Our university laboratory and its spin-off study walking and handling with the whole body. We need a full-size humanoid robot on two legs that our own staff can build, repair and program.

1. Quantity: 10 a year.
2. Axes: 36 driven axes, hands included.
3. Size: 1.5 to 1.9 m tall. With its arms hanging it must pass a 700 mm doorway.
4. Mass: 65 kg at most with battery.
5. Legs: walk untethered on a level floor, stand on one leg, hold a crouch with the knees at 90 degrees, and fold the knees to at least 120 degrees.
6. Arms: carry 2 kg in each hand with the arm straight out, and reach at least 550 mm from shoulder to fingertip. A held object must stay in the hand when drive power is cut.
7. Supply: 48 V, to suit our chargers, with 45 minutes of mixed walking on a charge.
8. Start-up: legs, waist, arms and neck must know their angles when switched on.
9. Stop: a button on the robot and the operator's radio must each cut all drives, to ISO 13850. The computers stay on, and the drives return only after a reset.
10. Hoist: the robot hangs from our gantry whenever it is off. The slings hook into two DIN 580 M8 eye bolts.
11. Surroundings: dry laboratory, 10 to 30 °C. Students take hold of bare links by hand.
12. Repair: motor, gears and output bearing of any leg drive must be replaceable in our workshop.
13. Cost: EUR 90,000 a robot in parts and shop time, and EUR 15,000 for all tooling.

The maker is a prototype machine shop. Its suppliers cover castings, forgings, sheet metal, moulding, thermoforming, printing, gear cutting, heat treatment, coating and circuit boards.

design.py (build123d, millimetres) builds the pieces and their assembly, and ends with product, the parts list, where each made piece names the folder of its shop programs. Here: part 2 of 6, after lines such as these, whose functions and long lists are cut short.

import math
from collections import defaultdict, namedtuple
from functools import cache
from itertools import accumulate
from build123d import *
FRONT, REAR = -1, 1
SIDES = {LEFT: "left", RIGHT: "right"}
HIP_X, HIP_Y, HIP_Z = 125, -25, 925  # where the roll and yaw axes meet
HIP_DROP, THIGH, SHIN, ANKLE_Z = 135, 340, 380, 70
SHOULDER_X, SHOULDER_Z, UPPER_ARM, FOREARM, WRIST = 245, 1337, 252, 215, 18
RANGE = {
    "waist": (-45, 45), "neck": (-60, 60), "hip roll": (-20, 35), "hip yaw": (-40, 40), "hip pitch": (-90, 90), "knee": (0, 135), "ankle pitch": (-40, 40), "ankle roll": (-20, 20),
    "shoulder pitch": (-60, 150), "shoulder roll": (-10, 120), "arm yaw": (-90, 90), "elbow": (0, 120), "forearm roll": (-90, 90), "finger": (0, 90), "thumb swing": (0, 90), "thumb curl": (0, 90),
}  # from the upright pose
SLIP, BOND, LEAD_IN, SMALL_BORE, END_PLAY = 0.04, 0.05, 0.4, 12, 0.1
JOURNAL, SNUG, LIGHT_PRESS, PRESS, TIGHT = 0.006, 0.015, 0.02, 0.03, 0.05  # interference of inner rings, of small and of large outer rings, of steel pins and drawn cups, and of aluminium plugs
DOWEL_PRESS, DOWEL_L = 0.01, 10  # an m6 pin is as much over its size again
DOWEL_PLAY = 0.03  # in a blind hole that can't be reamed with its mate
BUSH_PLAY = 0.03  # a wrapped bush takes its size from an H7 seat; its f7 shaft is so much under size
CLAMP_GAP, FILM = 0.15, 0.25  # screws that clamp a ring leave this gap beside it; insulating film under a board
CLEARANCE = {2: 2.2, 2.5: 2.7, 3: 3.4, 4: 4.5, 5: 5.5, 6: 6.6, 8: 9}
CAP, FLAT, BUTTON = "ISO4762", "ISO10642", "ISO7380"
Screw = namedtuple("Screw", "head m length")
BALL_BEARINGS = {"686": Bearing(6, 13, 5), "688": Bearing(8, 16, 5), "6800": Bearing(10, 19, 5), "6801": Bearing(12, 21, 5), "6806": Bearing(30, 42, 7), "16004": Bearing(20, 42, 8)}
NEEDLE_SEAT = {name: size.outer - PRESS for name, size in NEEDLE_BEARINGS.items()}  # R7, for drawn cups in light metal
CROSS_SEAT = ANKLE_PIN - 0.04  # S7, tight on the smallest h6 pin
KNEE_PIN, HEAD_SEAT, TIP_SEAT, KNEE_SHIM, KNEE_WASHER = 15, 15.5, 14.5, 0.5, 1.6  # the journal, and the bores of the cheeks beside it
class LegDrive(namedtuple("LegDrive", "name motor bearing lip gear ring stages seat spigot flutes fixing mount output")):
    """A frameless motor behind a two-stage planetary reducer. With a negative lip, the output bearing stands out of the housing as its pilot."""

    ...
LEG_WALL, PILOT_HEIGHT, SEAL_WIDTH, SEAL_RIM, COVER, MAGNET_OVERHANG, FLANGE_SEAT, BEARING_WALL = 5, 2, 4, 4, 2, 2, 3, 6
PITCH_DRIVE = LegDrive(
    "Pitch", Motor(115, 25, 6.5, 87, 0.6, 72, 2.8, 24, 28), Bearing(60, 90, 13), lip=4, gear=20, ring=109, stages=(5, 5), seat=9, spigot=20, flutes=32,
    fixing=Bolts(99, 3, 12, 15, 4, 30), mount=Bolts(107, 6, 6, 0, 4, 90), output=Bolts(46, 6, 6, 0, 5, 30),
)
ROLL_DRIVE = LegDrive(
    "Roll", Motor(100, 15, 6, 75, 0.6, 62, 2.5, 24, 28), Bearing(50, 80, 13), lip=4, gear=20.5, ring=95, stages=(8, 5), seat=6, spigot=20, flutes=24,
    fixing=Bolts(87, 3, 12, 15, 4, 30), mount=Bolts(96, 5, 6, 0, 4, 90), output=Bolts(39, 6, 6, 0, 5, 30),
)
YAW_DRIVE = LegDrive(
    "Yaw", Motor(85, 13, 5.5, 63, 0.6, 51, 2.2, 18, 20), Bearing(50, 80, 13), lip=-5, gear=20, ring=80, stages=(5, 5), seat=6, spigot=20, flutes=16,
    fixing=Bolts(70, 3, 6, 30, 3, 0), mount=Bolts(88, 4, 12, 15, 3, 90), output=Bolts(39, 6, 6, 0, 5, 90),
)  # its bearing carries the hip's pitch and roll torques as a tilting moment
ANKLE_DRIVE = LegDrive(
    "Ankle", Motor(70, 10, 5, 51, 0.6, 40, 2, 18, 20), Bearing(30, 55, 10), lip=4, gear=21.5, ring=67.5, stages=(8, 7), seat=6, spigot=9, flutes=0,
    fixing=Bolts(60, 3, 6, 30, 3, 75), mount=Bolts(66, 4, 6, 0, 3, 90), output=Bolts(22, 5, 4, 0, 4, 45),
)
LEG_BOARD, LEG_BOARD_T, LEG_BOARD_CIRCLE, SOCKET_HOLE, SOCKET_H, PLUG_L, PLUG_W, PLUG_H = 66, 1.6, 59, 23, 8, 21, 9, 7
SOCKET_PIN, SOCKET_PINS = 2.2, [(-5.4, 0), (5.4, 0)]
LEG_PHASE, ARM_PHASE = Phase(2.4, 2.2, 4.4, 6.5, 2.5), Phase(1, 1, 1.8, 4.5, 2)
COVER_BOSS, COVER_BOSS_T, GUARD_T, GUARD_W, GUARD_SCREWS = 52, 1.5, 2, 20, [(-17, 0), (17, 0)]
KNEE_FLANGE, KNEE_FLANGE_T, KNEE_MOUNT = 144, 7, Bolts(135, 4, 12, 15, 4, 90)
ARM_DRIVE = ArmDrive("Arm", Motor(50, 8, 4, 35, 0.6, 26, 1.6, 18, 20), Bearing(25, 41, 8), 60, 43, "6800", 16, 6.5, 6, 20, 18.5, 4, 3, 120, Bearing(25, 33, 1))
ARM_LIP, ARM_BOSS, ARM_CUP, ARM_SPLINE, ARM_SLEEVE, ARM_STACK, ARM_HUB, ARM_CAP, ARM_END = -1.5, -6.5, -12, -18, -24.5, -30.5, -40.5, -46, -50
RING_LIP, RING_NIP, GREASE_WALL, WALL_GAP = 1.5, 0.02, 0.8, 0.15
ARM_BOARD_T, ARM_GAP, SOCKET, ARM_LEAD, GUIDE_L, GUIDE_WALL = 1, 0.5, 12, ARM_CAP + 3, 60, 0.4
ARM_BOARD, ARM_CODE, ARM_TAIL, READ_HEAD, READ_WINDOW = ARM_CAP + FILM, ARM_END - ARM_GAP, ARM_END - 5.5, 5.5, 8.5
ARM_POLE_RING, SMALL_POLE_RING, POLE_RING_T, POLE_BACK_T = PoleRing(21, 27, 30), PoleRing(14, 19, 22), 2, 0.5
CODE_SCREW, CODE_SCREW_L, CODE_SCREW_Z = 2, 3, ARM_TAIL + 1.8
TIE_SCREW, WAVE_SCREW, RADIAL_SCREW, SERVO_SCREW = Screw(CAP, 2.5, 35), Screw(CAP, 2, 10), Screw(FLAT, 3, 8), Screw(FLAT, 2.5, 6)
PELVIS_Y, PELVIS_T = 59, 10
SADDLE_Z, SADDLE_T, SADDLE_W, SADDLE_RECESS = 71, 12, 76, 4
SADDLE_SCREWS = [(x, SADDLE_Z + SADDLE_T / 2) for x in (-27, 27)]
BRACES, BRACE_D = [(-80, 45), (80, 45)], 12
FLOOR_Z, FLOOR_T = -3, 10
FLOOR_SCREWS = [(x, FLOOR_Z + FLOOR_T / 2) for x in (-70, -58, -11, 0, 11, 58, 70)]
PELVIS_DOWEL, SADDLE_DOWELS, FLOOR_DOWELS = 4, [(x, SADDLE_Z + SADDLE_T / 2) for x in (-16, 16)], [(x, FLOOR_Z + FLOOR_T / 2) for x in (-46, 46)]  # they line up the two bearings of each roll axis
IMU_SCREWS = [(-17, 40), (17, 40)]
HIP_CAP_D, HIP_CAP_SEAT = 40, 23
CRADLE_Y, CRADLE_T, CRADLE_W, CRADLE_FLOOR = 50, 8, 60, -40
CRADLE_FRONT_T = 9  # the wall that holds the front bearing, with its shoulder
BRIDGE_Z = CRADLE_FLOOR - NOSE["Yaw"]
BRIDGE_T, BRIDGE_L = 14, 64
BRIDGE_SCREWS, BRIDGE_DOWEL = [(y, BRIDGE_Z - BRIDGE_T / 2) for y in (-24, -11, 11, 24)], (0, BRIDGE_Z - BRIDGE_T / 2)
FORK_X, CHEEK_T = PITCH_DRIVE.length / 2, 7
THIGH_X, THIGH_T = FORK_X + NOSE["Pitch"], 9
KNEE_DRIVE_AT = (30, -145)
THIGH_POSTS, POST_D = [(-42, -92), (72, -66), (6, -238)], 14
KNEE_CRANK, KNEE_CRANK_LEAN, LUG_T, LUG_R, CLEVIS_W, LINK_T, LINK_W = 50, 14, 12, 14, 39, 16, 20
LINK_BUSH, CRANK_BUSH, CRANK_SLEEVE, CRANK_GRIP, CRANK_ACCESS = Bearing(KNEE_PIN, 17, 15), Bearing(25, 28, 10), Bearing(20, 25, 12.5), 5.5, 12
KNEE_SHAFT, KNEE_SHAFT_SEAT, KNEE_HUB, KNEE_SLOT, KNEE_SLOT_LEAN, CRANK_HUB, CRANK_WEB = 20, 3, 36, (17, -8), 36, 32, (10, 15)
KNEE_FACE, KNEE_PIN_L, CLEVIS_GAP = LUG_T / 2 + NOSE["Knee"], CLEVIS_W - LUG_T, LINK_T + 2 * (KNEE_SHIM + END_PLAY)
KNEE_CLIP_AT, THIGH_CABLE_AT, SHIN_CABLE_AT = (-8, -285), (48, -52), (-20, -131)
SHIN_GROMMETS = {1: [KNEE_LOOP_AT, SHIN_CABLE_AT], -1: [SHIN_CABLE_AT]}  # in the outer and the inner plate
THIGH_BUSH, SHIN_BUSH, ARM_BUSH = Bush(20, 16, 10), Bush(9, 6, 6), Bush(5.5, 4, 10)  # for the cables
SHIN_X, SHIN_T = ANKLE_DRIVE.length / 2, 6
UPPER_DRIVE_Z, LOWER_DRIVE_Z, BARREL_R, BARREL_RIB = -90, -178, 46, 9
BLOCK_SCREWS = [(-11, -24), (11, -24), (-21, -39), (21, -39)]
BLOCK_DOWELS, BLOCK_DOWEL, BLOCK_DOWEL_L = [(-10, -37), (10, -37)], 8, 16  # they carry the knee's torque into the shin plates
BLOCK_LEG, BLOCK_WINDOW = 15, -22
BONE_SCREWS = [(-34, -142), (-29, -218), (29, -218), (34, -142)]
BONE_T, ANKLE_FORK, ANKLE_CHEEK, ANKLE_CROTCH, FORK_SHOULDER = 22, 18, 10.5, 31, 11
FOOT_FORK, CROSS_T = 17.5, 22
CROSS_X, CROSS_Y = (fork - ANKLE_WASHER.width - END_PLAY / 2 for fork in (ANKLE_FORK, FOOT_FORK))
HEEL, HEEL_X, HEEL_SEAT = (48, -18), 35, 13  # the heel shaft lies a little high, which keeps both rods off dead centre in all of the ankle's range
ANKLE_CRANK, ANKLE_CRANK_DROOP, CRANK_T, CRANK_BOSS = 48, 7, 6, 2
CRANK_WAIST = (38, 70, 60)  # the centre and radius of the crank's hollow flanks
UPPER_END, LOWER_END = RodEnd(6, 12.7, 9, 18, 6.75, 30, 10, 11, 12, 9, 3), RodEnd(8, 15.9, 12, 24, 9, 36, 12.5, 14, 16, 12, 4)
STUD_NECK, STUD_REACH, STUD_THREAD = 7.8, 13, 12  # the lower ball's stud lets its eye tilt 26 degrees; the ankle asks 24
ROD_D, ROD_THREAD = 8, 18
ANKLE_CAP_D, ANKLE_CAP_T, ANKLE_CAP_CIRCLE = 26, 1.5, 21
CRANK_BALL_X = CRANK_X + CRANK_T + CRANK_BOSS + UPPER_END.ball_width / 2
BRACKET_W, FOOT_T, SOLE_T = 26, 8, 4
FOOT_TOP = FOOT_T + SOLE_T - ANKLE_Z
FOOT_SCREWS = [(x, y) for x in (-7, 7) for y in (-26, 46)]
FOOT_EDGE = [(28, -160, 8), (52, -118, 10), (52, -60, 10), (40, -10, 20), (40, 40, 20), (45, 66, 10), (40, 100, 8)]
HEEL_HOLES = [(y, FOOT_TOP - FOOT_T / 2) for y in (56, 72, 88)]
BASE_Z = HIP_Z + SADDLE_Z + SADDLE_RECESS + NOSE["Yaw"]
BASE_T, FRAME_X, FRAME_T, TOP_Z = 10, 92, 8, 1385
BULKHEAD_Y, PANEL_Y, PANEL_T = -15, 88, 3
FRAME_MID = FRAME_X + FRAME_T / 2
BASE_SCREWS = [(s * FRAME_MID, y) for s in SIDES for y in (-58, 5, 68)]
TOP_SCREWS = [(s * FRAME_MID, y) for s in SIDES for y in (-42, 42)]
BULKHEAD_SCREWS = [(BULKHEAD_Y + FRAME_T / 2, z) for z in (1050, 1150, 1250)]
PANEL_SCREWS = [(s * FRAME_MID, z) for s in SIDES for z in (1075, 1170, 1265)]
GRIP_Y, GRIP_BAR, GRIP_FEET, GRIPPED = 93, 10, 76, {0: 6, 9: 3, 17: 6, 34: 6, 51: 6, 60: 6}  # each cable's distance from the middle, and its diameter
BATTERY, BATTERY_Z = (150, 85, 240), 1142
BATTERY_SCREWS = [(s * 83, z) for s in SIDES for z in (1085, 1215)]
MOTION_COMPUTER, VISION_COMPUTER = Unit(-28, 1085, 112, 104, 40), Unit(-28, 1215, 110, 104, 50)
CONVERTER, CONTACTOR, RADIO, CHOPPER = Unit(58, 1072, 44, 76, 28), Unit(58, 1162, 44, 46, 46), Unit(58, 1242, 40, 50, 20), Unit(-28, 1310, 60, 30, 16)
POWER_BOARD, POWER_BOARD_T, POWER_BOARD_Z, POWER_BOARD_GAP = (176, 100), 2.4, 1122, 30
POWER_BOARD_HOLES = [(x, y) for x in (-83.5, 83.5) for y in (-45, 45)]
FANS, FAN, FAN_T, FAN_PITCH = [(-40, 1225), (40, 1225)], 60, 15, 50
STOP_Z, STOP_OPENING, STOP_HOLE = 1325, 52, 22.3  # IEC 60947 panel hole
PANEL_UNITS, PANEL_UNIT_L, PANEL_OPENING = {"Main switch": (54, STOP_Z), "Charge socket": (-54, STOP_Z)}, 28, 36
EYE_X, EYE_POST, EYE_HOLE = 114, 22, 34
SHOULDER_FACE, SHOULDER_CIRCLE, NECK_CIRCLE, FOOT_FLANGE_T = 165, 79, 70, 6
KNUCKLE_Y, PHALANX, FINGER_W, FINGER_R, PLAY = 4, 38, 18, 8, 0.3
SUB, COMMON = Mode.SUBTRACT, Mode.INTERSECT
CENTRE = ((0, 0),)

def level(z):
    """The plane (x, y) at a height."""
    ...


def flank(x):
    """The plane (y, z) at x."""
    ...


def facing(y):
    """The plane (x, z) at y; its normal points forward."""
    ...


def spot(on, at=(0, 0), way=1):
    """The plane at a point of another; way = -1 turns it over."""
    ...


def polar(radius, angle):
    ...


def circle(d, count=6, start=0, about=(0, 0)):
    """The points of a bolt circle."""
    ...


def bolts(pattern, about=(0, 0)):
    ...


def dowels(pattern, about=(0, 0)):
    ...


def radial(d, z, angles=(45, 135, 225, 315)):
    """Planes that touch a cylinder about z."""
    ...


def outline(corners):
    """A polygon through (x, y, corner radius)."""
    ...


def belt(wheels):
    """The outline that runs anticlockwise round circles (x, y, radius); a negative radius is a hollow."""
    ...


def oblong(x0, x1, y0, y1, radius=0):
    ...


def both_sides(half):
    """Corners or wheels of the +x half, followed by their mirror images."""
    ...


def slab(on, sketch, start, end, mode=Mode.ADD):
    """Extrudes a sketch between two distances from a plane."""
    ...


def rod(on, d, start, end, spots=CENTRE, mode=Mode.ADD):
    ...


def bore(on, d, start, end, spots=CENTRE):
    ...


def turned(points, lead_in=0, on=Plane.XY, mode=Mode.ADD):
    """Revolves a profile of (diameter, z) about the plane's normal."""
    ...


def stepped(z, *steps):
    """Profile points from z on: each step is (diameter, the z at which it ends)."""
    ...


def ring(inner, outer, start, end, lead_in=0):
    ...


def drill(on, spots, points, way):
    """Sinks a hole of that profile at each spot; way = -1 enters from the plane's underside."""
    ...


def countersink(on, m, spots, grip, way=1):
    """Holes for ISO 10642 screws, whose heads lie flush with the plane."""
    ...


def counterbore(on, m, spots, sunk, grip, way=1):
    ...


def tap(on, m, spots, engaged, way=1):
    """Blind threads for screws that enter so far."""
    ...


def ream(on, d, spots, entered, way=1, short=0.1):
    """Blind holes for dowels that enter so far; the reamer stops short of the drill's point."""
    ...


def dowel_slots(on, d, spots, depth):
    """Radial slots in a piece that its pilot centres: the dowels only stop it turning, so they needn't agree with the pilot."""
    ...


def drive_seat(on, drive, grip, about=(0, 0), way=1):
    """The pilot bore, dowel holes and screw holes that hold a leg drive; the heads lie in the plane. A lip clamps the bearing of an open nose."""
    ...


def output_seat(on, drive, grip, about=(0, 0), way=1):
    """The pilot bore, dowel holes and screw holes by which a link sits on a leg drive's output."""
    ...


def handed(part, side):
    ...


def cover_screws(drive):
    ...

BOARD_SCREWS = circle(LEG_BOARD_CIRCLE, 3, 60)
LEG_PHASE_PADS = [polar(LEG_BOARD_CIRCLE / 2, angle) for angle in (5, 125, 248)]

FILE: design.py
def make_plug_guard():
    """Screwed over a drive's plug, it keeps that in and takes the knocks; z = 0 lies on the cover."""
    drive, half = PITCH_DRIVE, PLUG_L / 2 + PLAY
    height = LEG_BOARD_T + SOCKET_H + PLUG_H - drive.z_board - drive.length - COVER_BOSS_T
    with BuildPart() as guard:
        slab(Plane.XY, oblong(GUARD_SCREWS[0][0] - 4, GUARD_SCREWS[1][0] + 4, -GUARD_W / 2, GUARD_W / 2, 3), 0, GUARD_T)
        slab(Plane.XZ, outline(both_sides([(half + GUARD_T, 0, 0), (half + GUARD_T, height + GUARD_T, 2)])), -GUARD_W / 2, GUARD_W / 2)
        slab(Plane.XY, oblong(-half, half, -GUARD_W, GUARD_W), 0, height, SUB)
        bore(Plane.XY, CLEARANCE[2.5] + PLAY, 0, GUARD_T, GUARD_SCREWS)
    return guard.part


def make_leg_seal(drive):
    """At its free size: the jacket is a little over its bore, and the lip under its shaft."""
    jacket, heel = drive.flange + 2 * SEAL_RIM + 0.2, drive.flange + 2
    with BuildPart() as seal:
        turned([(heel, 0), (jacket, 0), (jacket, SEAL_WIDTH), (heel, SEAL_WIDTH), (drive.flange - 0.6, 1.2)])
    return seal.part


def make_leg_driver():
    with BuildPart() as board:
        rod(Plane.XY, LEG_BOARD, 0, LEG_BOARD_T)
        bore(Plane.XY, CLEARANCE[2.5], 0, LEG_BOARD_T, BOARD_SCREWS)
        bore(Plane.XY, SOCKET_PIN, 0, LEG_BOARD_T, SOCKET_PINS)
        bore(Plane.XY, LEG_PHASE.hole, 0, LEG_BOARD_T, LEG_PHASE_PADS)
    return board.part


def keyed(length, width):
    x, y = length / 2, width / 2
    return outline([(-x, -y, 0), (x, -y, y - 0.5), (x, y, y - 0.5), (-x, y, 0)])


def make_drive_socket():
    """With two power and two bus contacts; it stands on z = 0."""
    with BuildPart() as socket:
        slab(Plane.XY, keyed(PLUG_L - 1, PLUG_W - 0.5), 0, SOCKET_H)
        slab(level(SOCKET_H), keyed(PLUG_L - 3, PLUG_W - 2.5), 0, -5, SUB)
    return socket.part


def make_drive_plug():
    with BuildPart() as plug:
        slab(Plane.XY, oblong(-PLUG_L / 2, PLUG_L / 2, -PLUG_W / 2, PLUG_W / 2, 2), 0, PLUG_H)
        slab(Plane.XY, keyed(PLUG_L - 3, PLUG_W - 2.5), 0, -5)
    return plug.part


# ======== Arm and neck drives
def tie_screws(drive):
    return circle(drive.outer - 5, 6, 30)


def tie_dowels(drive):
    """One pair holds the circular spline in the housing, another the end cap on the stator sleeve."""
    return circle(drive.outer - 5, 2, 60)


def out_dowels(drive):
    """Between the output's screws; they keep the flexspline from slipping under a shock."""
    return circle(drive.out_circle, 3, 30)


def wave_screws(drive):
    return circle(drive.neck + 4, 4, 45)


def code_screw(d):
    """Where the axis of the code hub's set screw meets a diameter."""
    return radial(d, CODE_SCREW_Z, [180])[0]


def arm_board_screws(drive):
    return circle(drive.motor.outer - 9, 2, 90)


def lead_notch(drive):
    """Where the harness passes the end cap and the board."""
    return [(drive.motor.outer / 2 - 4, 0)]


def read_head_at(drive):
    return polar((drive.code.bore + drive.code.outer) / 4, -45)


def drive_room(drive, on, end):
    """The bores and threads that take an arm drive, open to the rear as far as end."""
    steps = stepped(1, (drive.bearing.outer - 4, ARM_LIP), (drive.bearing.outer - LIGHT_PRESS, ARM_LIP - drive.bearing.width + CLAMP_GAP), (drive.outer - 10, ARM_SPLINE), (drive.outer, end - 1))
    turned([(0, 1), *steps, (0, end - 1)], on=on, mode=SUB)
    tap(on.offset(ARM_SPLINE), TIE_SCREW.m, tie_screws(drive), ARM_END + TIE_SCREW.m + TIE_SCREW.length - ARM_SPLINE, -1)
    ream(on.offset(ARM_SPLINE), drive.dowel - DOWEL_PRESS, tie_dowels(drive), DOWEL_L / 2, -1)


def key_hole(outer):
    """Lets a key reach the code hub's set screw."""
    bore(code_screw(outer), CLEARANCE[CODE_SCREW], 1, -10)


def make_circular_spline(drive):
    with BuildPart() as spline:
        ring(drive.cup + 0.2, drive.outer - SLIP, ARM_SLEEVE, ARM_SPLINE)
        bore(Plane.XY, CLEARANCE[TIE_SCREW.m], ARM_SLEEVE, ARM_SPLINE, tie_screws(drive))
        dowel_slots(level(ARM_SPLINE), drive.dowel, tie_dowels(drive), ARM_SLEEVE - ARM_SPLINE)
    return spline.part


def make_flexspline(drive):
    boss, back = drive.bearing.bore + 4, ARM_CUP - 2
    with BuildPart() as cup:
        turned([*stepped(ARM_BOSS, (drive.bearing.bore + JOURNAL, ARM_LIP - drive.bearing.width), (boss, ARM_CUP), (drive.cup, ARM_SLEEVE)), *stepped(ARM_SLEEVE, (drive.cup - 1.2, ARM_CUP - 0.6), (boss, back), (drive.way, ARM_BOSS))])
        bore(Plane.XY, drive.out_m, ARM_BOSS, back, circle(drive.out_circle))
        dowel_slots(level(ARM_BOSS), drive.dowel, out_dowels(drive), -DOWEL_L / 2)
        bore(Plane.XY, drive.dowel - 0.8, ARM_BOSS, back, out_dowels(drive))  # a drift reaches the dowels from behind
    return cup.part


def make_wave_generator(drive):
    with BuildPart() as plug:
        ring(drive.neck, drive.cup - 1.4, ARM_SLEEVE, ARM_SPLINE)
        bore(Plane.XY, CLEARANCE[WAVE_SCREW.m], ARM_SLEEVE, ARM_SPLINE, wave_screws(drive))
    return plug.part


def make_bearing_ring(drive):
    """Faced to suit its drive, RING_NIP longer than its room: it clamps the output bearing's outer ring as the circular spline seats on the housing."""
    seat, room = ARM_LIP - drive.bearing.width, drive.cup + 1.5
    front, root = seat + RING_NIP, seat - RING_LIP
    with BuildPart() as part:
        turned([*stepped(ARM_SPLINE, (drive.outer - 10 - SLIP, front)), *stepped(front, (drive.bearing.outer - 3, root)), (room - 1.6, root), (room, root - 0.8), (room, ARM_SPLINE)], LEAD_IN)
    return part.part


def make_stator_sleeve(drive):
    """Its front wall, with a gap seal on the rotor's hub, keeps the gear's grease out of the motor."""
    wall = ARM_SLEEVE - ARM_GAP
    inside = stepped(ARM_SLEEVE, (drive.cup + 1.5, wall), (drive.motor.bore + 3 + 2 * WALL_GAP, wall - GREASE_WALL), (drive.motor.outer - 2, ARM_STACK), (drive.motor.outer + BOND, ARM_CAP))
    with BuildPart() as sleeve:
        turned(stepped(ARM_CAP, (drive.outer - SLIP, ARM_SLEEVE)) + inside, LEAD_IN)
        bore(Plane.XY, CLEARANCE[TIE_SCREW.m], ARM_CAP, ARM_SLEEVE, tie_screws(drive))
        ream(level(ARM_CAP), drive.dowel - DOWEL_PRESS, tie_dowels(drive), DOWEL_L - 3, -1)
        bore(radial(drive.outer, ARM_LEAD, [0])[0], 3.5, 1, -8)
    return sleeve.part


def make_arm_hub(drive):
    """The wave generator is centred on its neck and screwed to its shoulder."""
    bearing = BALL_BEARINGS[drive.rotor_bearing]
    outside = stepped(ARM_HUB, (drive.motor.bore - BOND, ARM_STACK + MAGNET_OVERHANG), (drive.motor.bore + 3, ARM_SLEEVE), (drive.neck - SLIP / 2, ARM_SPLINE))
    with BuildPart() as hub:
        turned(outside + stepped(ARM_SPLINE, (drive.way + 0.5, ARM_STACK + 0.5), (bearing.outer - 1.4, ARM_HUB + 2 * bearing.width), (bearing.outer + SLIP, ARM_HUB)), LEAD_IN)
        tap(level(ARM_SLEEVE), WAVE_SCREW.m, wave_screws(drive), WAVE_SCREW.length - ARM_SPLINE + ARM_SLEEVE)
    return hub.part


def make_pole_ring(size):
    """The rotor's encoder magnet on its steel back. It has as many poles as the motor, so the chip reads the electrical angle; the poles lie on z = 0."""
    with BuildPart() as magnet:
        turned([(size.bore, 0), *stepped(0, (size.outer, POLE_RING_T - POLE_BACK_T), (size.back, POLE_RING_T)), (size.bore, POLE_RING_T)])
    return magnet.part


def make_end_cap(drive):
    """Closes the drive. Its hollow post carries the rotor; the larger one also seats a hinge's idle bearing. The phase leads are soldered through its three windows."""
    post, idler = BALL_BEARINGS[drive.rotor_bearing].bore, BALL_BEARINGS["688"]
    outside = stepped(ARM_END, (drive.outer - 10.5, ARM_END + TIE_SCREW.m), (drive.outer - SLIP, ARM_CAP), (drive.root, ARM_HUB - 2), (post + 2, ARM_HUB), (post + JOURNAL, ARM_STACK))
    seat = [(idler.outer - 3, ARM_END + idler.width), (idler.outer - SNUG, ARM_END)] if drive is ARM_DRIVE else [(drive.way, ARM_END)]
    with BuildPart() as cap:
        turned(outside + stepped(ARM_STACK, (drive.way, ARM_END + idler.width + 0.5), *seat), LEAD_IN)
        bore(Plane.XY, CLEARANCE[TIE_SCREW.m], ARM_END, ARM_CAP, tie_screws(drive))
        bore(Plane.XY, drive.dowel, ARM_END, ARM_CAP, tie_dowels(drive))
        bore(Plane.XY, 2, ARM_END, ARM_CAP, arm_board_screws(drive))
        bore(Plane.XY, ARM_PHASE.window, ARM_END, ARM_CAP, phase_pads(drive))
        bore(Plane.XY, 4.5, ARM_END, ARM_CAP, lead_notch(drive))
        bore(Plane.XY, READ_WINDOW, ARM_END, ARM_CAP, [read_head_at(drive)])
    return cap.part


def phase_pads(drive):
    if isinstance(drive, LegDrive):
        return LEG_PHASE_PADS
    return [polar(drive.motor.outer / 2 - 3.7, angle) for angle in ((128, 183, 241) if drive is ARM_DRIVE else (130, 184, 243))]


def make_arm_driver(drive, thickness=ARM_BOARD_T):
    """The board; at the film's thickness, the insulator under it."""
    (x, _), = lead_notch(drive)
    with BuildPart() as board:
        ring(drive.root + 1, drive.motor.outer - 3, 0, thickness)
        bore(Plane.XY, CLEARANCE[2], 0, thickness, arm_board_screws(drive))
        bore(Plane.XY, ARM_PHASE.hole, 0, thickness, phase_pads(drive))
        slab(Plane.XY, oblong(x - 2, x + 6, -2.25, 2.25, 1), 0, thickness, SUB)
    return board.part


def make_arm_insulator(drive):
    with BuildPart() as film:
        add(make_arm_driver(drive, FILM))
        bore(Plane.XY, ARM_PHASE.pad + 1, 0, FILM, phase_pads(drive))
        slab(Plane.XY, belt([(0, 0, READ_WINDOW / 2), (*read_head_at(drive), READ_WINDOW / 2)]), 0, FILM, SUB)
    return film.part


def make_read_head():
    """Soldered under the driver, it looks through the end cap at the output's code ring."""
    with BuildPart() as head:
        slab(Plane.XY, Rot(0, 0, 45) * key_section(READ_HEAD), 0, ARM_END - ARM_BOARD)
    return head.part


def make_code_hub(drive):
    """A set screw holds it on the rear end of the cable sleeve, which turns with the output."""
    boss, seat = drive.tube + 2 * CODE_SCREW_L, ARM_CODE - drive.code.width
    with BuildPart() as hub:
        turned([(drive.tube + BOND, ARM_CODE), *stepped(ARM_CODE, (drive.code.bore - BOND, seat), (drive.code.outer, seat - 0.8), (boss, ARM_TAIL)), (drive.tube + BOND, ARM_TAIL)])
        bore(code_screw(boss), CODE_SCREW, 0, -boss / 2)
    return hub.part


def make_hinge_flange():
    drive, foot = ARM_DRIVE, ARM_BOSS + CLAMP_GAP
    with BuildPart() as flange:
        turned([*stepped(foot, (drive.bearing.bore + JOURNAL, ARM_LIP), (drive.bearing.bore + 6, ARM_GAP)), *stepped(ARM_GAP, (9, foot))], LEAD_IN)
        bore(Plane.XY, CLEARANCE[drive.out_m], ARM_BOSS, ARM_GAP, circle(drive.out_circle))
        bore(Plane.XY, drive.dowel - DOWEL_PRESS, ARM_BOSS, ARM_GAP, out_dowels(drive))
    return flange.part


def make_coupling(drive):
    """The output of a drive that lies along its limb: the next link's socket goes over it."""
    foot, top, head = ARM_BOSS + CLAMP_GAP, ARM_GAP + SOCKET, drive.outer - 6
    with BuildPart() as coupling:
        turned([*stepped(foot, (drive.bearing.bore + JOURNAL, ARM_LIP), (drive.bearing.bore + 6, ARM_GAP), (head - SLIP, top)), *stepped(top, (head - 14, ARM_GAP + 3), (drive.tube + BOND, foot))], LEAD_IN)
        bore(Plane.XY, CLEARANCE[drive.out_m], ARM_BOSS, top, circle(drive.out_circle))
        bore(Plane.XY, drive.dowel - DOWEL_PRESS, ARM_BOSS, top, out_dowels(drive))
        for wall in radial(head, ARM_GAP + SOCKET / 2 + 1):
            bore(wall, RADIAL_SCREW.m, 0, -8)
    return coupling.part


# ======== Pelvis and hips
HIPS = [(s * HIP_X, 0) for s in SIDES]


def pelvis_plate(on, crotch, hip_radius):
    """The A-shaped plate that both ends of the pelvis share; the plane is its front face."""
    slab(on, belt(both_sides([crotch, (HIP_X, 0, hip_radius), (33, SADDLE_Z + SADDLE_T - 6, 6)])), 0, -PELVIS_T)
    bore(on, CLEARANCE[5], 0, -PELVIS_T, SADDLE_SCREWS + BRACES)


def make_pelvis_front():
    face = facing(-PELVIS_Y - PELVIS_T)
    with BuildPart() as plate:
        pelvis_plate(face, (60, -66, -60), 26)
        bore(face, HIP_CAP_SEAT, 0, -PELVIS_T, HIPS)
        bore(face, CLEARANCE[4], 0, -PELVIS_T, FLOOR_SCREWS)
        ream(facing(-PELVIS_Y), PELVIS_DOWEL + DOWEL_PLAY, SADDLE_DOWELS + FLOOR_DOWELS, DOWEL_L / 2, -1, short=0.6)
        for s in SIDES:
            slab(face, outline([(s * 12, 15, 3.2), (s * 47, 15, 3.2), (s * 23, 58, 3.2)]), 0, -PELVIS_T, SUB)
            slab(face, outline([(s * 3, 42, 3.2), (s * 20, 65, 3.2), (s * 3, 72, 3.2)]), 0, -PELVIS_T, SUB)
    return plate.part


def make_pelvis_rear():
    inner = facing(PELVIS_Y)
    with BuildPart() as plate:
        pelvis_plate(inner, (40, -36, -30), ROLL_DRIVE.outer / 2 + 1)
        for hip in HIPS:
            drive_seat(inner, ROLL_DRIVE, PELVIS_T, hip)
        bore(inner, CLEARANCE[4], 0, -PELVIS_T, FLOOR_SCREWS[1:-1])
        bore(inner, PELVIS_DOWEL, 0, -PELVIS_T, SADDLE_DOWELS + FLOOR_DOWELS)
        bore(inner, 3, 0, -PELVIS_T, IMU_SCREWS)
    return plate.part


def make_saddle():
    """Carries the waist drive, which hangs under it."""
    top, half = level(SADDLE_Z + SADDLE_T), SADDLE_W / 2
    with BuildPart() as saddle:
        slab(top, outline(both_sides([(half, -PELVIS_Y, 0), (half, -44, 8), (54, -22, 20), (54, 22, 20), (half, 44, 8), (half, PELVIS_Y, 0)])), 0, -SADDLE_T)
        bore(level(SADDLE_Z), YAW_DRIVE.outer + 1, 0, SADDLE_RECESS)
        drive_seat(top, YAW_DRIVE, SADDLE_T - SADDLE_RECESS)
        for end in (FRONT, REAR):
            tap(facing(end * PELVIS_Y), 5, SADDLE_SCREWS, 10, -end)
            ream(facing(end * PELVIS_Y), PELVIS_DOWEL - DOWEL_PRESS, SADDLE_DOWELS, DOWEL_L / 2, -end)
    return saddle.part


def make_pelvis_floor():
    with BuildPart() as floor:
        slab(level(FLOOR_Z), outline(both_sides([(75, -PELVIS_Y, 0), (75, -45, 3), (50, -32, 10), (50, 32, 10), (75, 45, 3), (75, PELVIS_Y, 0)])), 0, FLOOR_T)
        slab(level(FLOOR_Z), oblong(-40, 40, -42, 42, 9), 0, FLOOR_T, SUB)
        tap(facing(-PELVIS_Y), 4, FLOOR_SCREWS, 6)
        tap(facing(PELVIS_Y), 4, FLOOR_SCREWS[1:-1], 6, -1)
        for end in (FRONT, REAR):
            ream(facing(end * PELVIS_Y), PELVIS_DOWEL - DOWEL_PRESS, FLOOR_DOWELS, DOWEL_L / 2, -end)
    return floor.part


def make_post(d, length, m, engaged):
    with BuildPart() as post:
        turned([(0, 0), (d, 0), (d, length), (0, length)], LEAD_IN)
        tap(level(length), m, CENTRE, engaged)
        tap(Plane.XY, m, CENTRE, engaged, -1)
    return post.part


def make_hip_cap():
    """The front pivot of a roll axis. Its g6 journal slides into the bearing, which is the axis's floating one."""
    bearing, shoulder = BALL_BEARINGS["16004"], CRADLE_Y + CRADLE_T - PELVIS_Y - PELVIS_T
    with BuildPart() as cap:
        turned([(0, 5), (HIP_CAP_D - 4, 5), *stepped(3, (HIP_CAP_D, 0), (HIP_CAP_SEAT + TIGHT, shoulder), (bearing.bore - SLIP / 2, shoulder - bearing.width)), (0, shoulder - bearing.width)], LEAD_IN)
    return cap.part


def make_cradle():
    """Swings about the roll axis and carries the yaw drive upright."""
    end, bottom, half, bearing = CRADLE_Y + CRADLE_T, CRADLE_FLOOR - CRADLE_T, CRADLE_W / 2, BALL_BEARINGS["16004"]
    edge = [(half, -end, 0), (half + 11, -49, -11), (0, 0, YAW_DRIVE.outer / 2 + 3.5), (half + 11, 49, -11), (half, end, 0)]
    with BuildPart() as cradle:
        slab(level(bottom), belt([*edge, *((-x, -y, radius) for x, y, radius in edge)]), 0, CRADLE_T)
        for y, thickness in ((CRADLE_FRONT_T - end, CRADLE_FRONT_T), (end, CRADLE_T)):
            slab(facing(y), belt([(half, bottom, 0), (0, 0, half), (-half, bottom, 0)]), 0, thickness)
        drive_seat(level(bottom), YAW_DRIVE, CRADLE_T, way=-1)
        output_seat(facing(CRADLE_Y), ROLL_DRIVE, CRADLE_T)
        drill(facing(-end), CENTRE, stepped(0, (bearing.outer - LIGHT_PRESS, -bearing.width), (bearing.outer - 4, -CRADLE_FRONT_T)), 1)
    return cradle.part


def hip_cheek(side):
    slab(flank(side * FORK_X), belt([(BRIDGE_L / 2, BRIDGE_Z, 0), (-BRIDGE_L / 2, BRIDGE_Z, 0), (0, -HIP_DROP, PITCH_DRIVE.outer / 2)]), 0, side * CHEEK_T)


def make_hip_fork():
    """Bridge and outer cheek are one piece, so the pitch drive's torque crosses no joint on its way to the yaw drive."""
    with BuildPart() as fork:
        slab(level(BRIDGE_Z), oblong(-FORK_X, FORK_X, -BRIDGE_L / 2, BRIDGE_L / 2), 0, -BRIDGE_T)
        hip_cheek(1)
        output_seat(level(BRIDGE_Z - BRIDGE_T), YAW_DRIVE, BRIDGE_T, way=-1)
        drive_seat(flank(FORK_X + CHEEK_T), PITCH_DRIVE, CHEEK_T, (0, -HIP_DROP))
        tap(flank(-FORK_X), 5, BRIDGE_SCREWS, 10, -1)
        ream(flank(-FORK_X), 4 - DOWEL_PRESS, [BRIDGE_DOWEL], DOWEL_L / 2, -1, short=0.6)
    return fork.part


def make_inner_cheek():
    """Centred on the boss of the pitch drive's cover. Its hollow trunnion carries the inner thigh plate and shields the drive's plug."""
    bearing, axis, face = BALL_BEARINGS["6806"], spot(Plane.YZ, (0, -HIP_DROP), -1), flank(-FORK_X - CHEEK_T)
    with BuildPart() as cheek:
        hip_cheek(-1)
        countersink(face, 5, BRIDGE_SCREWS, CHEEK_T, -1)
        bore(face, 4, 0, CHEEK_T, [BRIDGE_DOWEL])
        rod(axis, bearing.bore + 3, FORK_X, THIGH_X)
        rod(axis, bearing.bore - SLIP / 2, THIGH_X, THIGH_X + bearing.width)  # this bearing floats; the drive's own locates the thigh
        bore(axis, SOCKET_HOLE, FORK_X, THIGH_X + bearing.width)
        bore(axis, COVER_BOSS, FORK_X, FORK_X + COVER_BOSS_T + END_PLAY)
        for angle in range(0, 360, 45):  # room for the cover's screw heads
            slab(axis, Rot(0, 0, angle) * oblong(PITCH_DRIVE.motor.outer / 2 - 1, PITCH_DRIVE.outer / 2 + 3.5, -3.5, 3.5, 3.2), FORK_X, FORK_X + 3, SUB)
    return cheek.part


# ======== Thigh and knee
KNEE = (0, -THIGH)
KNEE_LUG = polar(KNEE_CRANK, 90 + KNEE_CRANK_LEAN)
LUG_FACE = spot(flank(-LUG_T / 2), KNEE_LUG, -1)
LINK_SPAN = math.dist(KNEE, KNEE_DRIVE_AT)
FOLDED_DRIVE_AT = Vector(KNEE) + Vector(polar(-UPPER_DRIVE_Z, RANGE["knee"][1] - 90))  # the upper ankle drive's axis when the leg is folded
CRANK_ROOM = ANKLE_CRANK + UPPER_END.eye / 2 + 1.5  # the hollow in the outer plate, in which that drive's rod end then swings
THIGH_BOSSES = {"Thigh boss A": (FRONT, (-43, -72)), "Thigh boss B": (FRONT, (-43, -215)), "Thigh boss C": (REAR, (28, -36)), "Thigh boss D": (REAR, (20, -232))}
INNER_BOSS = "Thigh boss D"  # the others come in pairs


def thigh_plate(side, back):
    """What both plates of a thigh share."""
    inner, outer = flank(side * THIGH_X), flank(side * (THIGH_X + THIGH_T))
    slab(inner, belt([(0, 0, 38), (-40, -74, 12), (-40, -215, 12), (*KNEE, 22), *back, (72, -66, 12)]), 0, side * THIGH_T)
    countersink(outer, 6, THIGH_POSTS, THIGH_T, side)
    countersink(outer, 8, [KNEE], THIGH_T, side)
    bore(inner, KNEE_SHAFT, 0, side * KNEE_SHAFT_SEAT, [KNEE])
    bore(inner, 3, 0, side * THIGH_T, [at for name, (_, at) in THIGH_BOSSES.items() if side < 0 or name != INNER_BOSS])


def make_outer_thigh_plate(side):
    outer, wall = flank(THIGH_X + THIGH_T), PITCH_DRIVE.outer / 2 - 1
    with BuildPart() as plate:
        thigh_plate(1, [(FOLDED_DRIVE_AT.X, FOLDED_DRIVE_AT.Y, -CRANK_ROOM), (*KNEE_DRIVE_AT, KNEE_FLANGE / 2)])
        for corners, depth in (([(90, 50), (wall, 50), (wall, 24), (50, 24)], 5), ([(90, -5), (50, -5)], 7.5)):  # room for the long ankle rod when the leg is folded
            pocket = outline([(*at, 0) for at in [(50, -24), (wall, -24), (wall, -70), (90, -70), *corners]])
            slab(spot(flank(THIGH_X), KNEE_DRIVE_AT), Rot(0, 0, RANGE["knee"][1] - 180) * pocket, 0, depth, SUB)
        output_seat(outer, PITCH_DRIVE, THIGH_T)
        bore(outer, THIGH_BUSH.hole, 0, -THIGH_T, [THIGH_CABLE_AT])
        bore(outer, PITCH_DRIVE.outer, 0, -THIGH_T, [KNEE_DRIVE_AT])
        bore(outer, KNEE_MOUNT.m, 0, -THIGH_T, [*bolts(KNEE_MOUNT, KNEE_DRIVE_AT), KNEE_CLIP_AT])
        bore(outer, KNEE_MOUNT.dowel + DOWEL_PRESS, 0, -THIGH_T, dowels(KNEE_MOUNT, KNEE_DRIVE_AT))
    return handed(plate.part, side)


def make_inner_thigh_plate(side):
    inner, bearing = flank(-THIGH_X), BALL_BEARINGS["6806"]
    with BuildPart() as plate:
        thigh_plate(-1, [(*KNEE_DRIVE_AT, 42)])
        drill(inner, CENTRE, stepped(0, (bearing.outer - LIGHT_PRESS, -bearing.width), (bearing.outer - 4, -THIGH_T)), 1)
        bore(inner, CRANK_BUSH.outer, 0, -THIGH_T, [KNEE_DRIVE_AT])
        slab(inner, outline([(-26, -54, 10), (-26, -212, 10), (6, -204, 10), (6, -122, 10), (36, -62, 10)]), 0, -THIGH_T, SUB)
    return handed(plate.part, side)


def pin_seats(on):
    """The bores for a knee pin; the plane is the inner face of the cheek under its head."""
    bore(on, HEAD_SEAT, -LUG_T, CLEVIS_GAP / 2)
    bore(on, TIP_SEAT, 0, KNEE_PIN_L)

def make_knee_crank():
    """A clevis whose cheeks meet in a web behind the axis; its trunnion runs in the inner thigh plate. z = 0 lies on the drive's output; the pin is on +x."""
    output, hub, (throat, web), end = PITCH_DRIVE.output, CRANK_HUB, CRANK_WEB, LUG_T / 2 + THIGH_X + THIGH_T
    with BuildPart() as crank:
        slab(Plane.XY, belt([(0, 0, hub), (KNEE_CRANK, 0, LUG_R)]), 0, CLEVIS_W)
        slab(level(LUG_T), outline([(-40, -40, 0), (80, -40, 0), (80, 40, 0), (-40, 40, 0), (-40, web, 0), (throat, web, 0), (throat, -web, 0), (-40, -web, 0)]), 0, CLEVIS_GAP, SUB)
        rod(Plane.XY, hub, CLEVIS_W, end - CRANK_SLEEVE.width)
        rod(level(end), CRANK_SLEEVE.bore + SNUG, 0, -CRANK_SLEEVE.width)
        bore(Plane.XY, PITCH_DRIVE.spigot, 0, 3.5)
        ream(Plane.XY, output.dowel, dowels(output), 7, -1, short=0.6)
        drill(level(CLEVIS_W), bolts(output), stepped(0, (CRANK_ACCESS, CRANK_GRIP - CLEVIS_W), (CLEARANCE[output.m], -CLEVIS_W)), 1)
        pin_seats(spot(level(LUG_T), (KNEE_CRANK, 0)))
    return crank.part


def make_knee_link():
    """Its shank lies beside the line of its eyes, to pass the knee's hub when the leg is folded and the crank's web when it is straight."""
    eyes, eye, blend = [(0, 0), (LINK_SPAN, 0)], LINK_BUSH.outer / 2 + 6, 36
    with BuildPart() as link:
        slab(Plane.XY, belt([(0, 0, eye), (blend, -30, -30), (LINK_SPAN - blend, -30, -30), (LINK_SPAN, 0, eye), (LINK_SPAN - blend, 0, LINK_W), (blend, 0, LINK_W)]), 0, LINK_T)
        bore(Plane.XY, LINK_BUSH.outer, 0, LINK_T, eyes)
    return link.part


def make_knee_pin():
    """Pressed into both cheeks of a clevis, up to its head; its thinner tip passes the bush without touching it. z = 0 is the inner face of the first cheek."""
    with BuildPart() as pin:
        turned([(0, -LUG_T - 1.5), *stepped(-LUG_T - 1.5, (KNEE_PIN + 3, -LUG_T), (HEAD_SEAT + PRESS, -END_PLAY), (KNEE_PIN - BUSH_PLAY, CLEVIS_GAP - END_PLAY), (TIP_SEAT + PRESS, KNEE_PIN_L)), (0, KNEE_PIN_L)], LEAD_IN)
        tap(level(KNEE_PIN_L), 6, CENTRE, 10 - KNEE_WASHER)
    return pin.part


def knee_block_blank():
    """The top of the shin: the hub on the knee shaft, the lug for the link, and two legs with a window between them."""
    hub = KNEE_HUB / 2
    with BuildPart() as block:
        slab(Plane.YZ, belt([(0, 0, hub), *((*at, 7) for at in BLOCK_SCREWS[2:])]), -SHIN_X, SHIN_X)
        slab(flank(LUG_T / 2), belt([(0, 0, hub), (*KNEE_LUG, LUG_R), (*BLOCK_SCREWS[2], 7)]), 0, -CLEVIS_W)
        slab(Plane.XZ, oblong(BLOCK_LEG - SHIN_X, SHIN_X - BLOCK_LEG, -70, BLOCK_WINDOW, 7.2), -60, 60, SUB)
        bore(Plane.YZ, NEEDLE_SEAT["HK2016"], -SHIN_X, SHIN_X)
        pin_seats(LUG_FACE)
        for s in SIDES:
            tap(flank(s * SHIN_X), 5, BLOCK_SCREWS, 10, s)
            ream(flank(s * SHIN_X), BLOCK_DOWEL - DOWEL_PRESS, BLOCK_DOWELS, BLOCK_DOWEL_L - SHIN_T, s, short=0.6)
    return block.part


def make_knee_block(side):
    """The slot makes a clevis of the lug."""
    over, (wall, floor) = KNEE_HUB / 2 + 0.5, KNEE_SLOT
    slot = outline([(-60, over, 0), (wall, over, 0), (wall, floor, 0), (60, floor, 0), (60, 80, 0), (-60, 80, 0)])
    with BuildPart() as block:
        add(knee_block_blank())
        slab(flank(-LUG_T / 2), Rot(0, 0, KNEE_SLOT_LEAN) * slot, 0, -CLEVIS_GAP, SUB)
    return handed(block.part, side)


def make_spacer(inner, outer, length):
    with BuildPart() as spacer:
        ring(inner, outer, 0, length, LEAD_IN)
    return spacer.part


def make_crank_sleeve():
    """The hard journal on the crank's trunnion."""
    return make_spacer(CRANK_SLEEVE.bore, CRANK_SLEEVE.outer - BUSH_PLAY, CRANK_SLEEVE.width)


def make_cable_clip():
    """Holds the shin's cable above the knee."""
    with BuildPart() as clip:
        slab(Plane.XY, belt([(0, 0, 10), (0, -24, 7)]), 0, 26)
        counterbore(level(26), 4, CENTRE, 8, 26)
        bore(Plane.YZ, 5.8, -12, 12, [(-16, 19)])
        slab(Plane.YZ, outline([(-18.3, 19, 0), (-13.7, 19, 0), (-12.5, 27, 0), (-19.5, 27, 0)]), -12, 12, SUB)  # the cable is pushed in from above
    return clip.part


# ======== Shin, ankle and foot
BARREL_EDGE = [(0, LOWER_DRIVE_Z, BARREL_R + 2), (*BONE_SCREWS[2], 7), (0, LOWER_DRIVE_Z, BARREL_R), (*BONE_SCREWS[3], 7)]
ANKLE_CAP_SCREW, ANKLE_CAP_SCREWS = Screw(CAP, 2.5, 6), circle(ANKLE_CAP_CIRCLE, 3, 30)


def cap_threads(on):
    tap(on, ANKLE_CAP_SCREW.m, ANKLE_CAP_SCREWS, ANKLE_CAP_SCREW.length - ANKLE_CAP_T)


def make_shin_plate(side):
    """side = 1 is the outer plate, which holds the upper drive; the inner one holds the lower."""
    face, r = flank(side * (SHIN_X + SHIN_T)), ANKLE_DRIVE.outer / 2
    held, free = (UPPER_DRIVE_Z, LOWER_DRIVE_Z)[::side]
    edge = [*BARREL_EDGE, (44, -127, -8), (0, UPPER_DRIVE_Z, r + 4), (*BLOCK_SCREWS[3], 8), (*BLOCK_SCREWS[1], 8)]
    with BuildPart() as plate:
        slab(face, belt([*edge, *((-y, z, radius) for y, z, radius in edge[:0:-1])]), 0, -side * SHIN_T)
        drive_seat(face, ANKLE_DRIVE, SHIN_T, (0, held), side)
        bore(face, 64, 0, -side * SHIN_T, [(0, free)])
        bore(face, 5.5, 0, -side * SHIN_T, [(y, z + free) for y, z in cover_screws(ANKLE_DRIVE)])
        bore(face, SHIN_BUSH.hole, 0, -side * SHIN_T, [(s * y, z) for y, z in SHIN_GROMMETS[side] for s in SIDES])
        countersink(face, 5, BLOCK_SCREWS + BONE_SCREWS, SHIN_T, side)
        bore(face, BLOCK_DOWEL, 0, -side * SHIN_T, BLOCK_DOWELS)
    return plate.part


def make_shin_bone():
    """The barrel round the lower drive, the slim bone and the ankle's fork."""
    cheek, crotch, ankle = ANKLE_FORK + ANKLE_CHEEK, ANKLE_CROTCH - SHIN, (0, -SHIN)
    barrel, belly = [*BARREL_EDGE, (0, LOWER_DRIVE_Z, BARREL_R)], LOWER_DRIVE_Z - BARREL_R - 1
    shoulder = [(BONE_T / 2, crotch + 20, 0), (BONE_T / 2, crotch + 11, 6.2), (cheek, crotch + 11, FORK_SHOULDER), (cheek, crotch - 5, 0), (cheek + 5, crotch - 5, 0), (cheek + 5, crotch + 20, 0)]
    with BuildPart() as bone:
        slab(Plane.YZ, belt([*barrel, *((-y, z, radius) for y, z, radius in barrel[-2:0:-1])]), -SHIN_X, SHIN_X)
        slab(Plane.YZ, outline(both_sides([(15, crotch + 1, 0), (15, crotch + 22, 40), (20, belly, 8.5), (29, belly, 0), (29, belly + 5, 0)])), -BONE_T / 2, BONE_T / 2)
        slab(Plane.YZ, belt([(15, crotch + 18, 0), (-15, crotch + 18, 0), (*ankle, 15)]), -cheek, cheek)
        for s in SIDES:  # the fork's round shoulders blend into the bone
            slab(Plane.XZ, outline([(s * x, z, radius) for x, z, radius in shoulder]), -20, 20, SUB)
        slab(Plane.XZ, oblong(-ANKLE_FORK, ANKLE_FORK, -SHIN - 30, crotch, 6.2), -20, 20, SUB)
        bore(Plane.YZ, ANKLE_DRIVE.outer + 0.5, -SHIN_X, SHIN_X, [(0, LOWER_DRIVE_Z)])
        bore(Plane.YZ, NEEDLE_SEAT["HK1210"], -cheek, cheek, [ankle])
        slab(Plane.YZ, oblong(-9, 9, crotch + 13, crotch + 22, 4.3), -BONE_T, BONE_T, SUB)
        for s in SIDES:
            slab(flank(s * BONE_T / 2), outline([(-15, -236, 4.5), (0, -356, 4.5), (15, -236, 4.5)]), 0, -s * 7, SUB)
            slab(Plane.XZ, oblong(*sorted((s * BONE_T / 2, s * (SHIN_X - BARREL_RIB))), -240, LOWER_DRIVE_Z + 4, 6.2), -60, 60, SUB)
            bore(flank(s * SHIN_X), 5, 0, -s * BARREL_RIB, BONE_SCREWS[1:3])
            tap(flank(s * SHIN_X), 5, BONE_SCREWS[::3], 10, s)
            cap_threads(spot(flank(s * cheek), ankle, s))
    return bone.part


def make_ankle_crank():
    """z = 0 lies on the drive's output; the ball is on +x. The rod end passes its hollow flank when the toe is down."""
    tip, (x, y, radius) = (ANKLE_CRANK, 0), CRANK_WAIST
    with BuildPart() as crank:
        slab(Plane.XY, belt([(0, 0, 18), (x, -y, -radius), (*tip, 7.5), (x, y, -radius)]), 0, CRANK_T)
        rod(level(CRANK_T), 9, 0, CRANK_BOSS, [tip])
        output_seat(level(CRANK_T), ANKLE_DRIVE, CRANK_T)
        bore(Plane.XY, 6, 0, CRANK_T + CRANK_BOSS, [tip])
    return crank.part


CRANK_TIP = polar(ANKLE_CRANK, -ANKLE_CRANK_DROOP)


def rod_span(drive_z):
    """From ball to ball."""
    return math.dist((CRANK_BALL_X, CRANK_TIP[0], CRANK_TIP[1] + SHIN + drive_z), (HEEL_X, *HEEL))


def rod_length(drive_z):
    return round(rod_span(drive_z)) - sum(end.reach - end.engaged for end in (UPPER_END, LOWER_END))


def make_ankle_rod(drive_z):
    """The lower end, at z = 0, is threaded at the bar's own size."""
    length, m = rod_length(drive_z), UPPER_END.m
    top = [(ROD_D, ROD_THREAD + 3), (m, ROD_THREAD + 2), (m, 0.7), (m - 1.4, 0), (0, 0)]
    with BuildPart() as part:
        turned([(0, 0), (ROD_D - 1.6, 0), (ROD_D, 0.8), *((d, length - z) for d, z in top)])
    return part.part


def make_ankle_cross():
    """The roll pin goes right through it, and a pitch pin into each side."""
    with BuildPart() as cross:
        slab(Plane.XY, oblong(-CROSS_X, CROSS_X, -CROSS_Y, CROSS_Y, 4), -CROSS_T / 2, CROSS_T / 2)
        bore(Plane.YZ, CROSS_SEAT, -CROSS_X, CROSS_X)
        bore(Plane.XZ, CROSS_SEAT, -CROSS_Y, CROSS_Y)
        bore(Plane.XY, 3.5, -CROSS_T, CROSS_T)  # lets the air out from behind the pins
    return cross.part


def make_foot_bracket():
    """Two posts for the roll axis, and the lug for the heel shaft; the rear cap stands in the notch between them."""
    near, half, base = FOOT_FORK, BRACKET_W / 2, FOOT_TOP + 16
    far, back, lug = near + ANKLE_CHEEK, HEEL[0] + 12, HEEL[1] + 9.5
    notch = [(far + 7, lug, 0), (far + 7, -half - 4, 3.2), (far, -half - 4, 3.2)]
    side_view = [(-38, FOOT_TOP, 0), (back, FOOT_TOP, 0), (back, lug, 6), *notch, (far, -1, 0), (near, -1, 0), (near, base, 6.5), (-near, base, 6.5), (-near, -9, 0), (-far, -9, 0), (-far, base, 6.5), (-38, base - 2, 2)]
    with BuildPart() as bracket:
        slab(Plane.YZ, outline(side_view), -half, half)
        for y in (-near, far):
            slab(facing(y), belt([(half, -9, 0), (0, 0, half), (-half, -9, 0)]), 0, ANKLE_CHEEK)
        bore(Plane.XZ, NEEDLE_SEAT["HK1210"], -far, far)
        bore(Plane.YZ, HEEL_SEAT, -half, half, [HEEL])
        tap(level(FOOT_TOP), 5, FOOT_SCREWS, 10, -1)
        for end in SIDES:
            cap_threads(spot(facing(-end * far), way=end))
    return bracket.part


def make_ankle_cap():
    """One over each of an ankle's four bearings: it keeps the pin in, and dirt out of the needles."""
    with BuildPart() as cap:
        rod(Plane.XY, ANKLE_CAP_D, 0, ANKLE_CAP_T)
        bore(Plane.XY, CLEARANCE[2.5], 0, ANKLE_CAP_T, ANKLE_CAP_SCREWS)
    return cap.part


def make_heel_shaft():
    """A ball stud is screwed into each end."""
    end, half = HEEL_X - STUD_REACH, BRACKET_W / 2
    with BuildPart() as shaft:
        turned([(0, -end), (HEEL_SEAT - 0.2, -end), (HEEL_SEAT - 0.2, -half - 1), *stepped(-half, (HEEL_SEAT + PRESS, half), (HEEL_SEAT + 3, half + 3)), (HEEL_SEAT, end), (0, end)])
        tap(level(end), LOWER_END.m, CENTRE, STUD_THREAD)
        tap(level(-end), LOWER_END.m, CENTRE, STUD_THREAD, -1)
    return shaft.part


def make_foot_plate():
    top = level(FOOT_TOP)
    with BuildPart() as plate:
        slab(top, outline(both_sides(FOOT_EDGE)), 0, -FOOT_T)
        for s in SIDES:
            slab(top, outline([(s * 5, -52, 7), (s * 5, -150, 7), (s * 23, -150, 7), (s * 43, -115, 12), (s * 43, -62, 7)]), 0, -3, SUB)
            tap(flank(s * 45), 4, HEEL_HOLES, 8, s)  # for a shoe
        slab(top, oblong(-32, 32, 60, 91, 7), 0, -3, SUB)
        countersink(level(FOOT_TOP - FOOT_T), 5, FOOT_SCREWS, FOOT_T, -1)
    return plate.part


def make_sole():
    with BuildPart() as sole:
        slab(Plane.XY, outline(both_sides(FOOT_EDGE)), 0, SOLE_T)
    return sole.part


# ======== Torso frame and electrics
FRAME_FOOT = BASE_Z + BASE_T
GRIP_HOLES = [(s * GRIP_FEET, GRIP_Y + end * GRIP_BAR / 2) for s in SIDES for end in (FRONT, REAR)]
TORSO_BOSSES = {"Belly boss A": (FRONT, FRAME_MID, -70, 1060), "Belly boss B": (FRONT, FRAME_MID, -70, 1150), "Chest boss": (FRONT, 60, -55, TOP_Z + FRAME_T / 2), "Back boss A": (REAR, FRAME_MID, PANEL_Y, 1045), "Back boss B": (REAR, FRAME_MID, PANEL_Y, 1295)}
FLANK_BOSSES = {"Flank boss A": (-61, 1250), "Flank boss B": (-14, 1121)}
UNITS = {"Motion computer": MOTION_COMPUTER, "Vision computer": VISION_COMPUTER, "Converter": CONVERTER, "Contactor": CONTACTOR, "Radio stop": RADIO, "Braking chopper": CHOPPER}


def ears(unit):
    return [(unit.x, unit.z + way * (unit.height / 2 + 5)) for way in (-1, 1)]


def fan_screws(about=(0, 0)):
    return circle(FAN_PITCH * math.sqrt(2), 4, 45, about)


def make_torso_base():
    """The cooling air and the legs' cables pass through its notch, so far back that these clear the pelvis at any turn of the waist."""
    top, edge, rear = level(FRAME_FOOT), FRAME_X + FRAME_T + 2, GRIP_Y + GRIP_BAR + 1
    notch = [(GRIP_FEET + 9, rear, 4), (GRIP_FEET - 10, rear, 4), (GRIP_FEET - 10, 45, 12)]
    with BuildPart() as base:
        slab(top, outline(both_sides([(70, -104, 10), (edge, -72, 6), (edge, PANEL_Y, 6), *notch])), 0, -BASE_T)
        output_seat(top, YAW_DRIVE, BASE_T, (0, HIP_Y))
        bore(top, 4, 0, -BASE_T, GRIP_HOLES)
        countersink(level(BASE_Z), 4, BASE_SCREWS, BASE_T, -1)
    return base.part


def make_torso_side():
    """Drawn about its middle plane; one piece serves both sides."""
    half, shoulder = FRAME_T / 2, (0, SHOULDER_Z)
    with BuildPart() as side:
        slab(Plane.YZ, outline([(-70, FRAME_FOOT, 0), (PANEL_Y, FRAME_FOOT, 0), (PANEL_Y, 1315, 20), (55, TOP_Z, 0), (-55, TOP_Z, 0), (-70, 1315, 20)]), -half, half)
        for low, high in ((1042, 1150), (1168, 1278)):
            slab(Plane.YZ, oblong(-52, -24, low, high, 10), -half, half, SUB)
            slab(Plane.YZ, oblong(2, 68, low, high, 10), -half, half, SUB)
        bore(Plane.YZ, 52, -half, half, [shoulder])
        bore(Plane.YZ, 4, -half, half, circle(SHOULDER_CIRCLE, about=shoulder))
        bore(Plane.YZ, CLEARANCE[4], -half, half, BULKHEAD_SCREWS)
        bore(Plane.YZ, 3, -half, half, FLANK_BOSSES.values())
        tap(level(FRAME_FOOT), 4, [(0, y) for x, y in BASE_SCREWS if x > 0], 10, -1)
        tap(level(TOP_Z), 4, [(0, y) for x, y in TOP_SCREWS if x > 0], 8)
        tap(facing(PANEL_Y), 4, [(0, z) for x, z in PANEL_SCREWS if x > 0], 7, -1)
        for end, x, y, z in TORSO_BOSSES.values():
            if x == FRAME_MID:
                tap(facing(y), 3, [(0, z)], 6, -end)
    return side.part


def make_torso_top():
    top = level(TOP_Z + FRAME_T)
    _, x, y, z = TORSO_BOSSES["Chest boss"]
    with BuildPart() as plate:
        slab(top, outline(both_sides([(102, y, 6), (EYE_X + 12, -12, 8), (EYE_X + 12, 12, 8), (102, -y, 6)])), 0, -FRAME_T)
        bore(top, 44, 0, -FRAME_T)
        bore(top, 4, 0, -FRAME_T, circle(NECK_CIRCLE))
        countersink(top, 4, TOP_SCREWS, FRAME_T)
        countersink(level(TOP_Z), 8, [(s * EYE_X, 0) for s in SIDES], FRAME_T, -1)
        tap(facing(y), 3, [(s * x, z) for s in SIDES], 6)
    return plate.part


def make_bulkhead():
    front, top = facing(BULKHEAD_Y), 1280
    tab = both_sides([(CHOPPER.width / 2, top, 10), (CHOPPER.width / 2, CHOPPER.z + CHOPPER.height, 10)])
    with BuildPart() as plate:
        slab(front, outline([(-FRAME_X, FRAME_FOOT + 1, 0), (FRAME_X, FRAME_FOOT + 1, 0), (FRAME_X, top, 0), *((CHOPPER.x + x, z, r) for x, z, r in tab), (-FRAME_X, top, 0)]), 0, -FRAME_T)
        for unit in (MOTION_COMPUTER, VISION_COMPUTER):
            slab(front, oblong(unit.x - 42, unit.x + 42, unit.z - 40, unit.z + 40, 10), 0, -FRAME_T, SUB)
        bore(front, 4, 0, -FRAME_T, BATTERY_SCREWS + [at for unit in UNITS.values() for at in ears(unit)])
        for s in SIDES:
            tap(flank(s * FRAME_X), 4, BULKHEAD_SCREWS, 8, s)
    return plate.part


def make_rear_panel():
    """Carries the fans, the switches and the power board, whose plugs and fuses are reached through its notch. Flat, with x across and y up; z = 0 is its outer face."""
    edge, notch, lintel = FRAME_X + FRAME_T + 2, POWER_BOARD_HOLES[-1][0] - 5, POWER_BOARD_Z + POWER_BOARD[1] / 2 + 4
    with BuildPart() as panel:
        slab(Plane.XY, outline(both_sides([(notch, lintel, 8), (notch, 1066, 5), (edge, 1066, 5), (edge, 1280, 5), (78, 1280, 8), (74, STOP_Z + 22, 10)])), 0, PANEL_T)
        bore(Plane.XY, FAN - 3, 0, PANEL_T, FANS)
        bore(Plane.XY, STOP_HOLE, 0, PANEL_T, [(0, STOP_Z), *PANEL_UNITS.values()])
        bore(Plane.XY, CLEARANCE[4], 0, PANEL_T, PANEL_SCREWS)
        bore(Plane.XY, CLEARANCE[3], 0, PANEL_T, [(x, y + POWER_BOARD_Z) for x, y in POWER_BOARD_HOLES])
        bore(Plane.XY, 3, 0, PANEL_T, [at for fan in FANS for at in fan_screws(fan)])
    return panel.part


def make_battery():
    width, depth, height = BATTERY
    back = facing(BULKHEAD_Y)
    with BuildPart() as battery:
        slab(back, oblong(-width / 2, width / 2, BATTERY_Z - height / 2, BATTERY_Z + height / 2, 6), 0, depth)
        for z in {z for _, z in BATTERY_SCREWS}:
            slab(back, oblong(-89, 89, z - 10, z + 10, 3), 0, 3)
        bore(back, CLEARANCE[4], 0, 3, BATTERY_SCREWS)
    return battery.part


def make_unit(unit):
    """A computer, converter or relay in its finned case."""
    foot, x, z = facing(BULKHEAD_Y + FRAME_T), unit.width / 2, unit.height / 2
    with BuildPart() as case:
        slab(foot, oblong(unit.x - x, unit.x + x, unit.z - z, unit.z + z, 4), 0, -unit.depth)
        slab(foot, oblong(unit.x - 10, unit.x + 10, unit.z - z - 10, unit.z + z + 10, 3), 0, -3)
        bore(foot, CLEARANCE[4], 0, -3, ears(unit))
        with Locations(spot(foot.offset(-unit.depth), (unit.x, unit.z))):
            with GridLocations(10, 0, int(x / 5) - 1, 1):
                Box(5, unit.height, 6, mode=SUB)
    return case.part
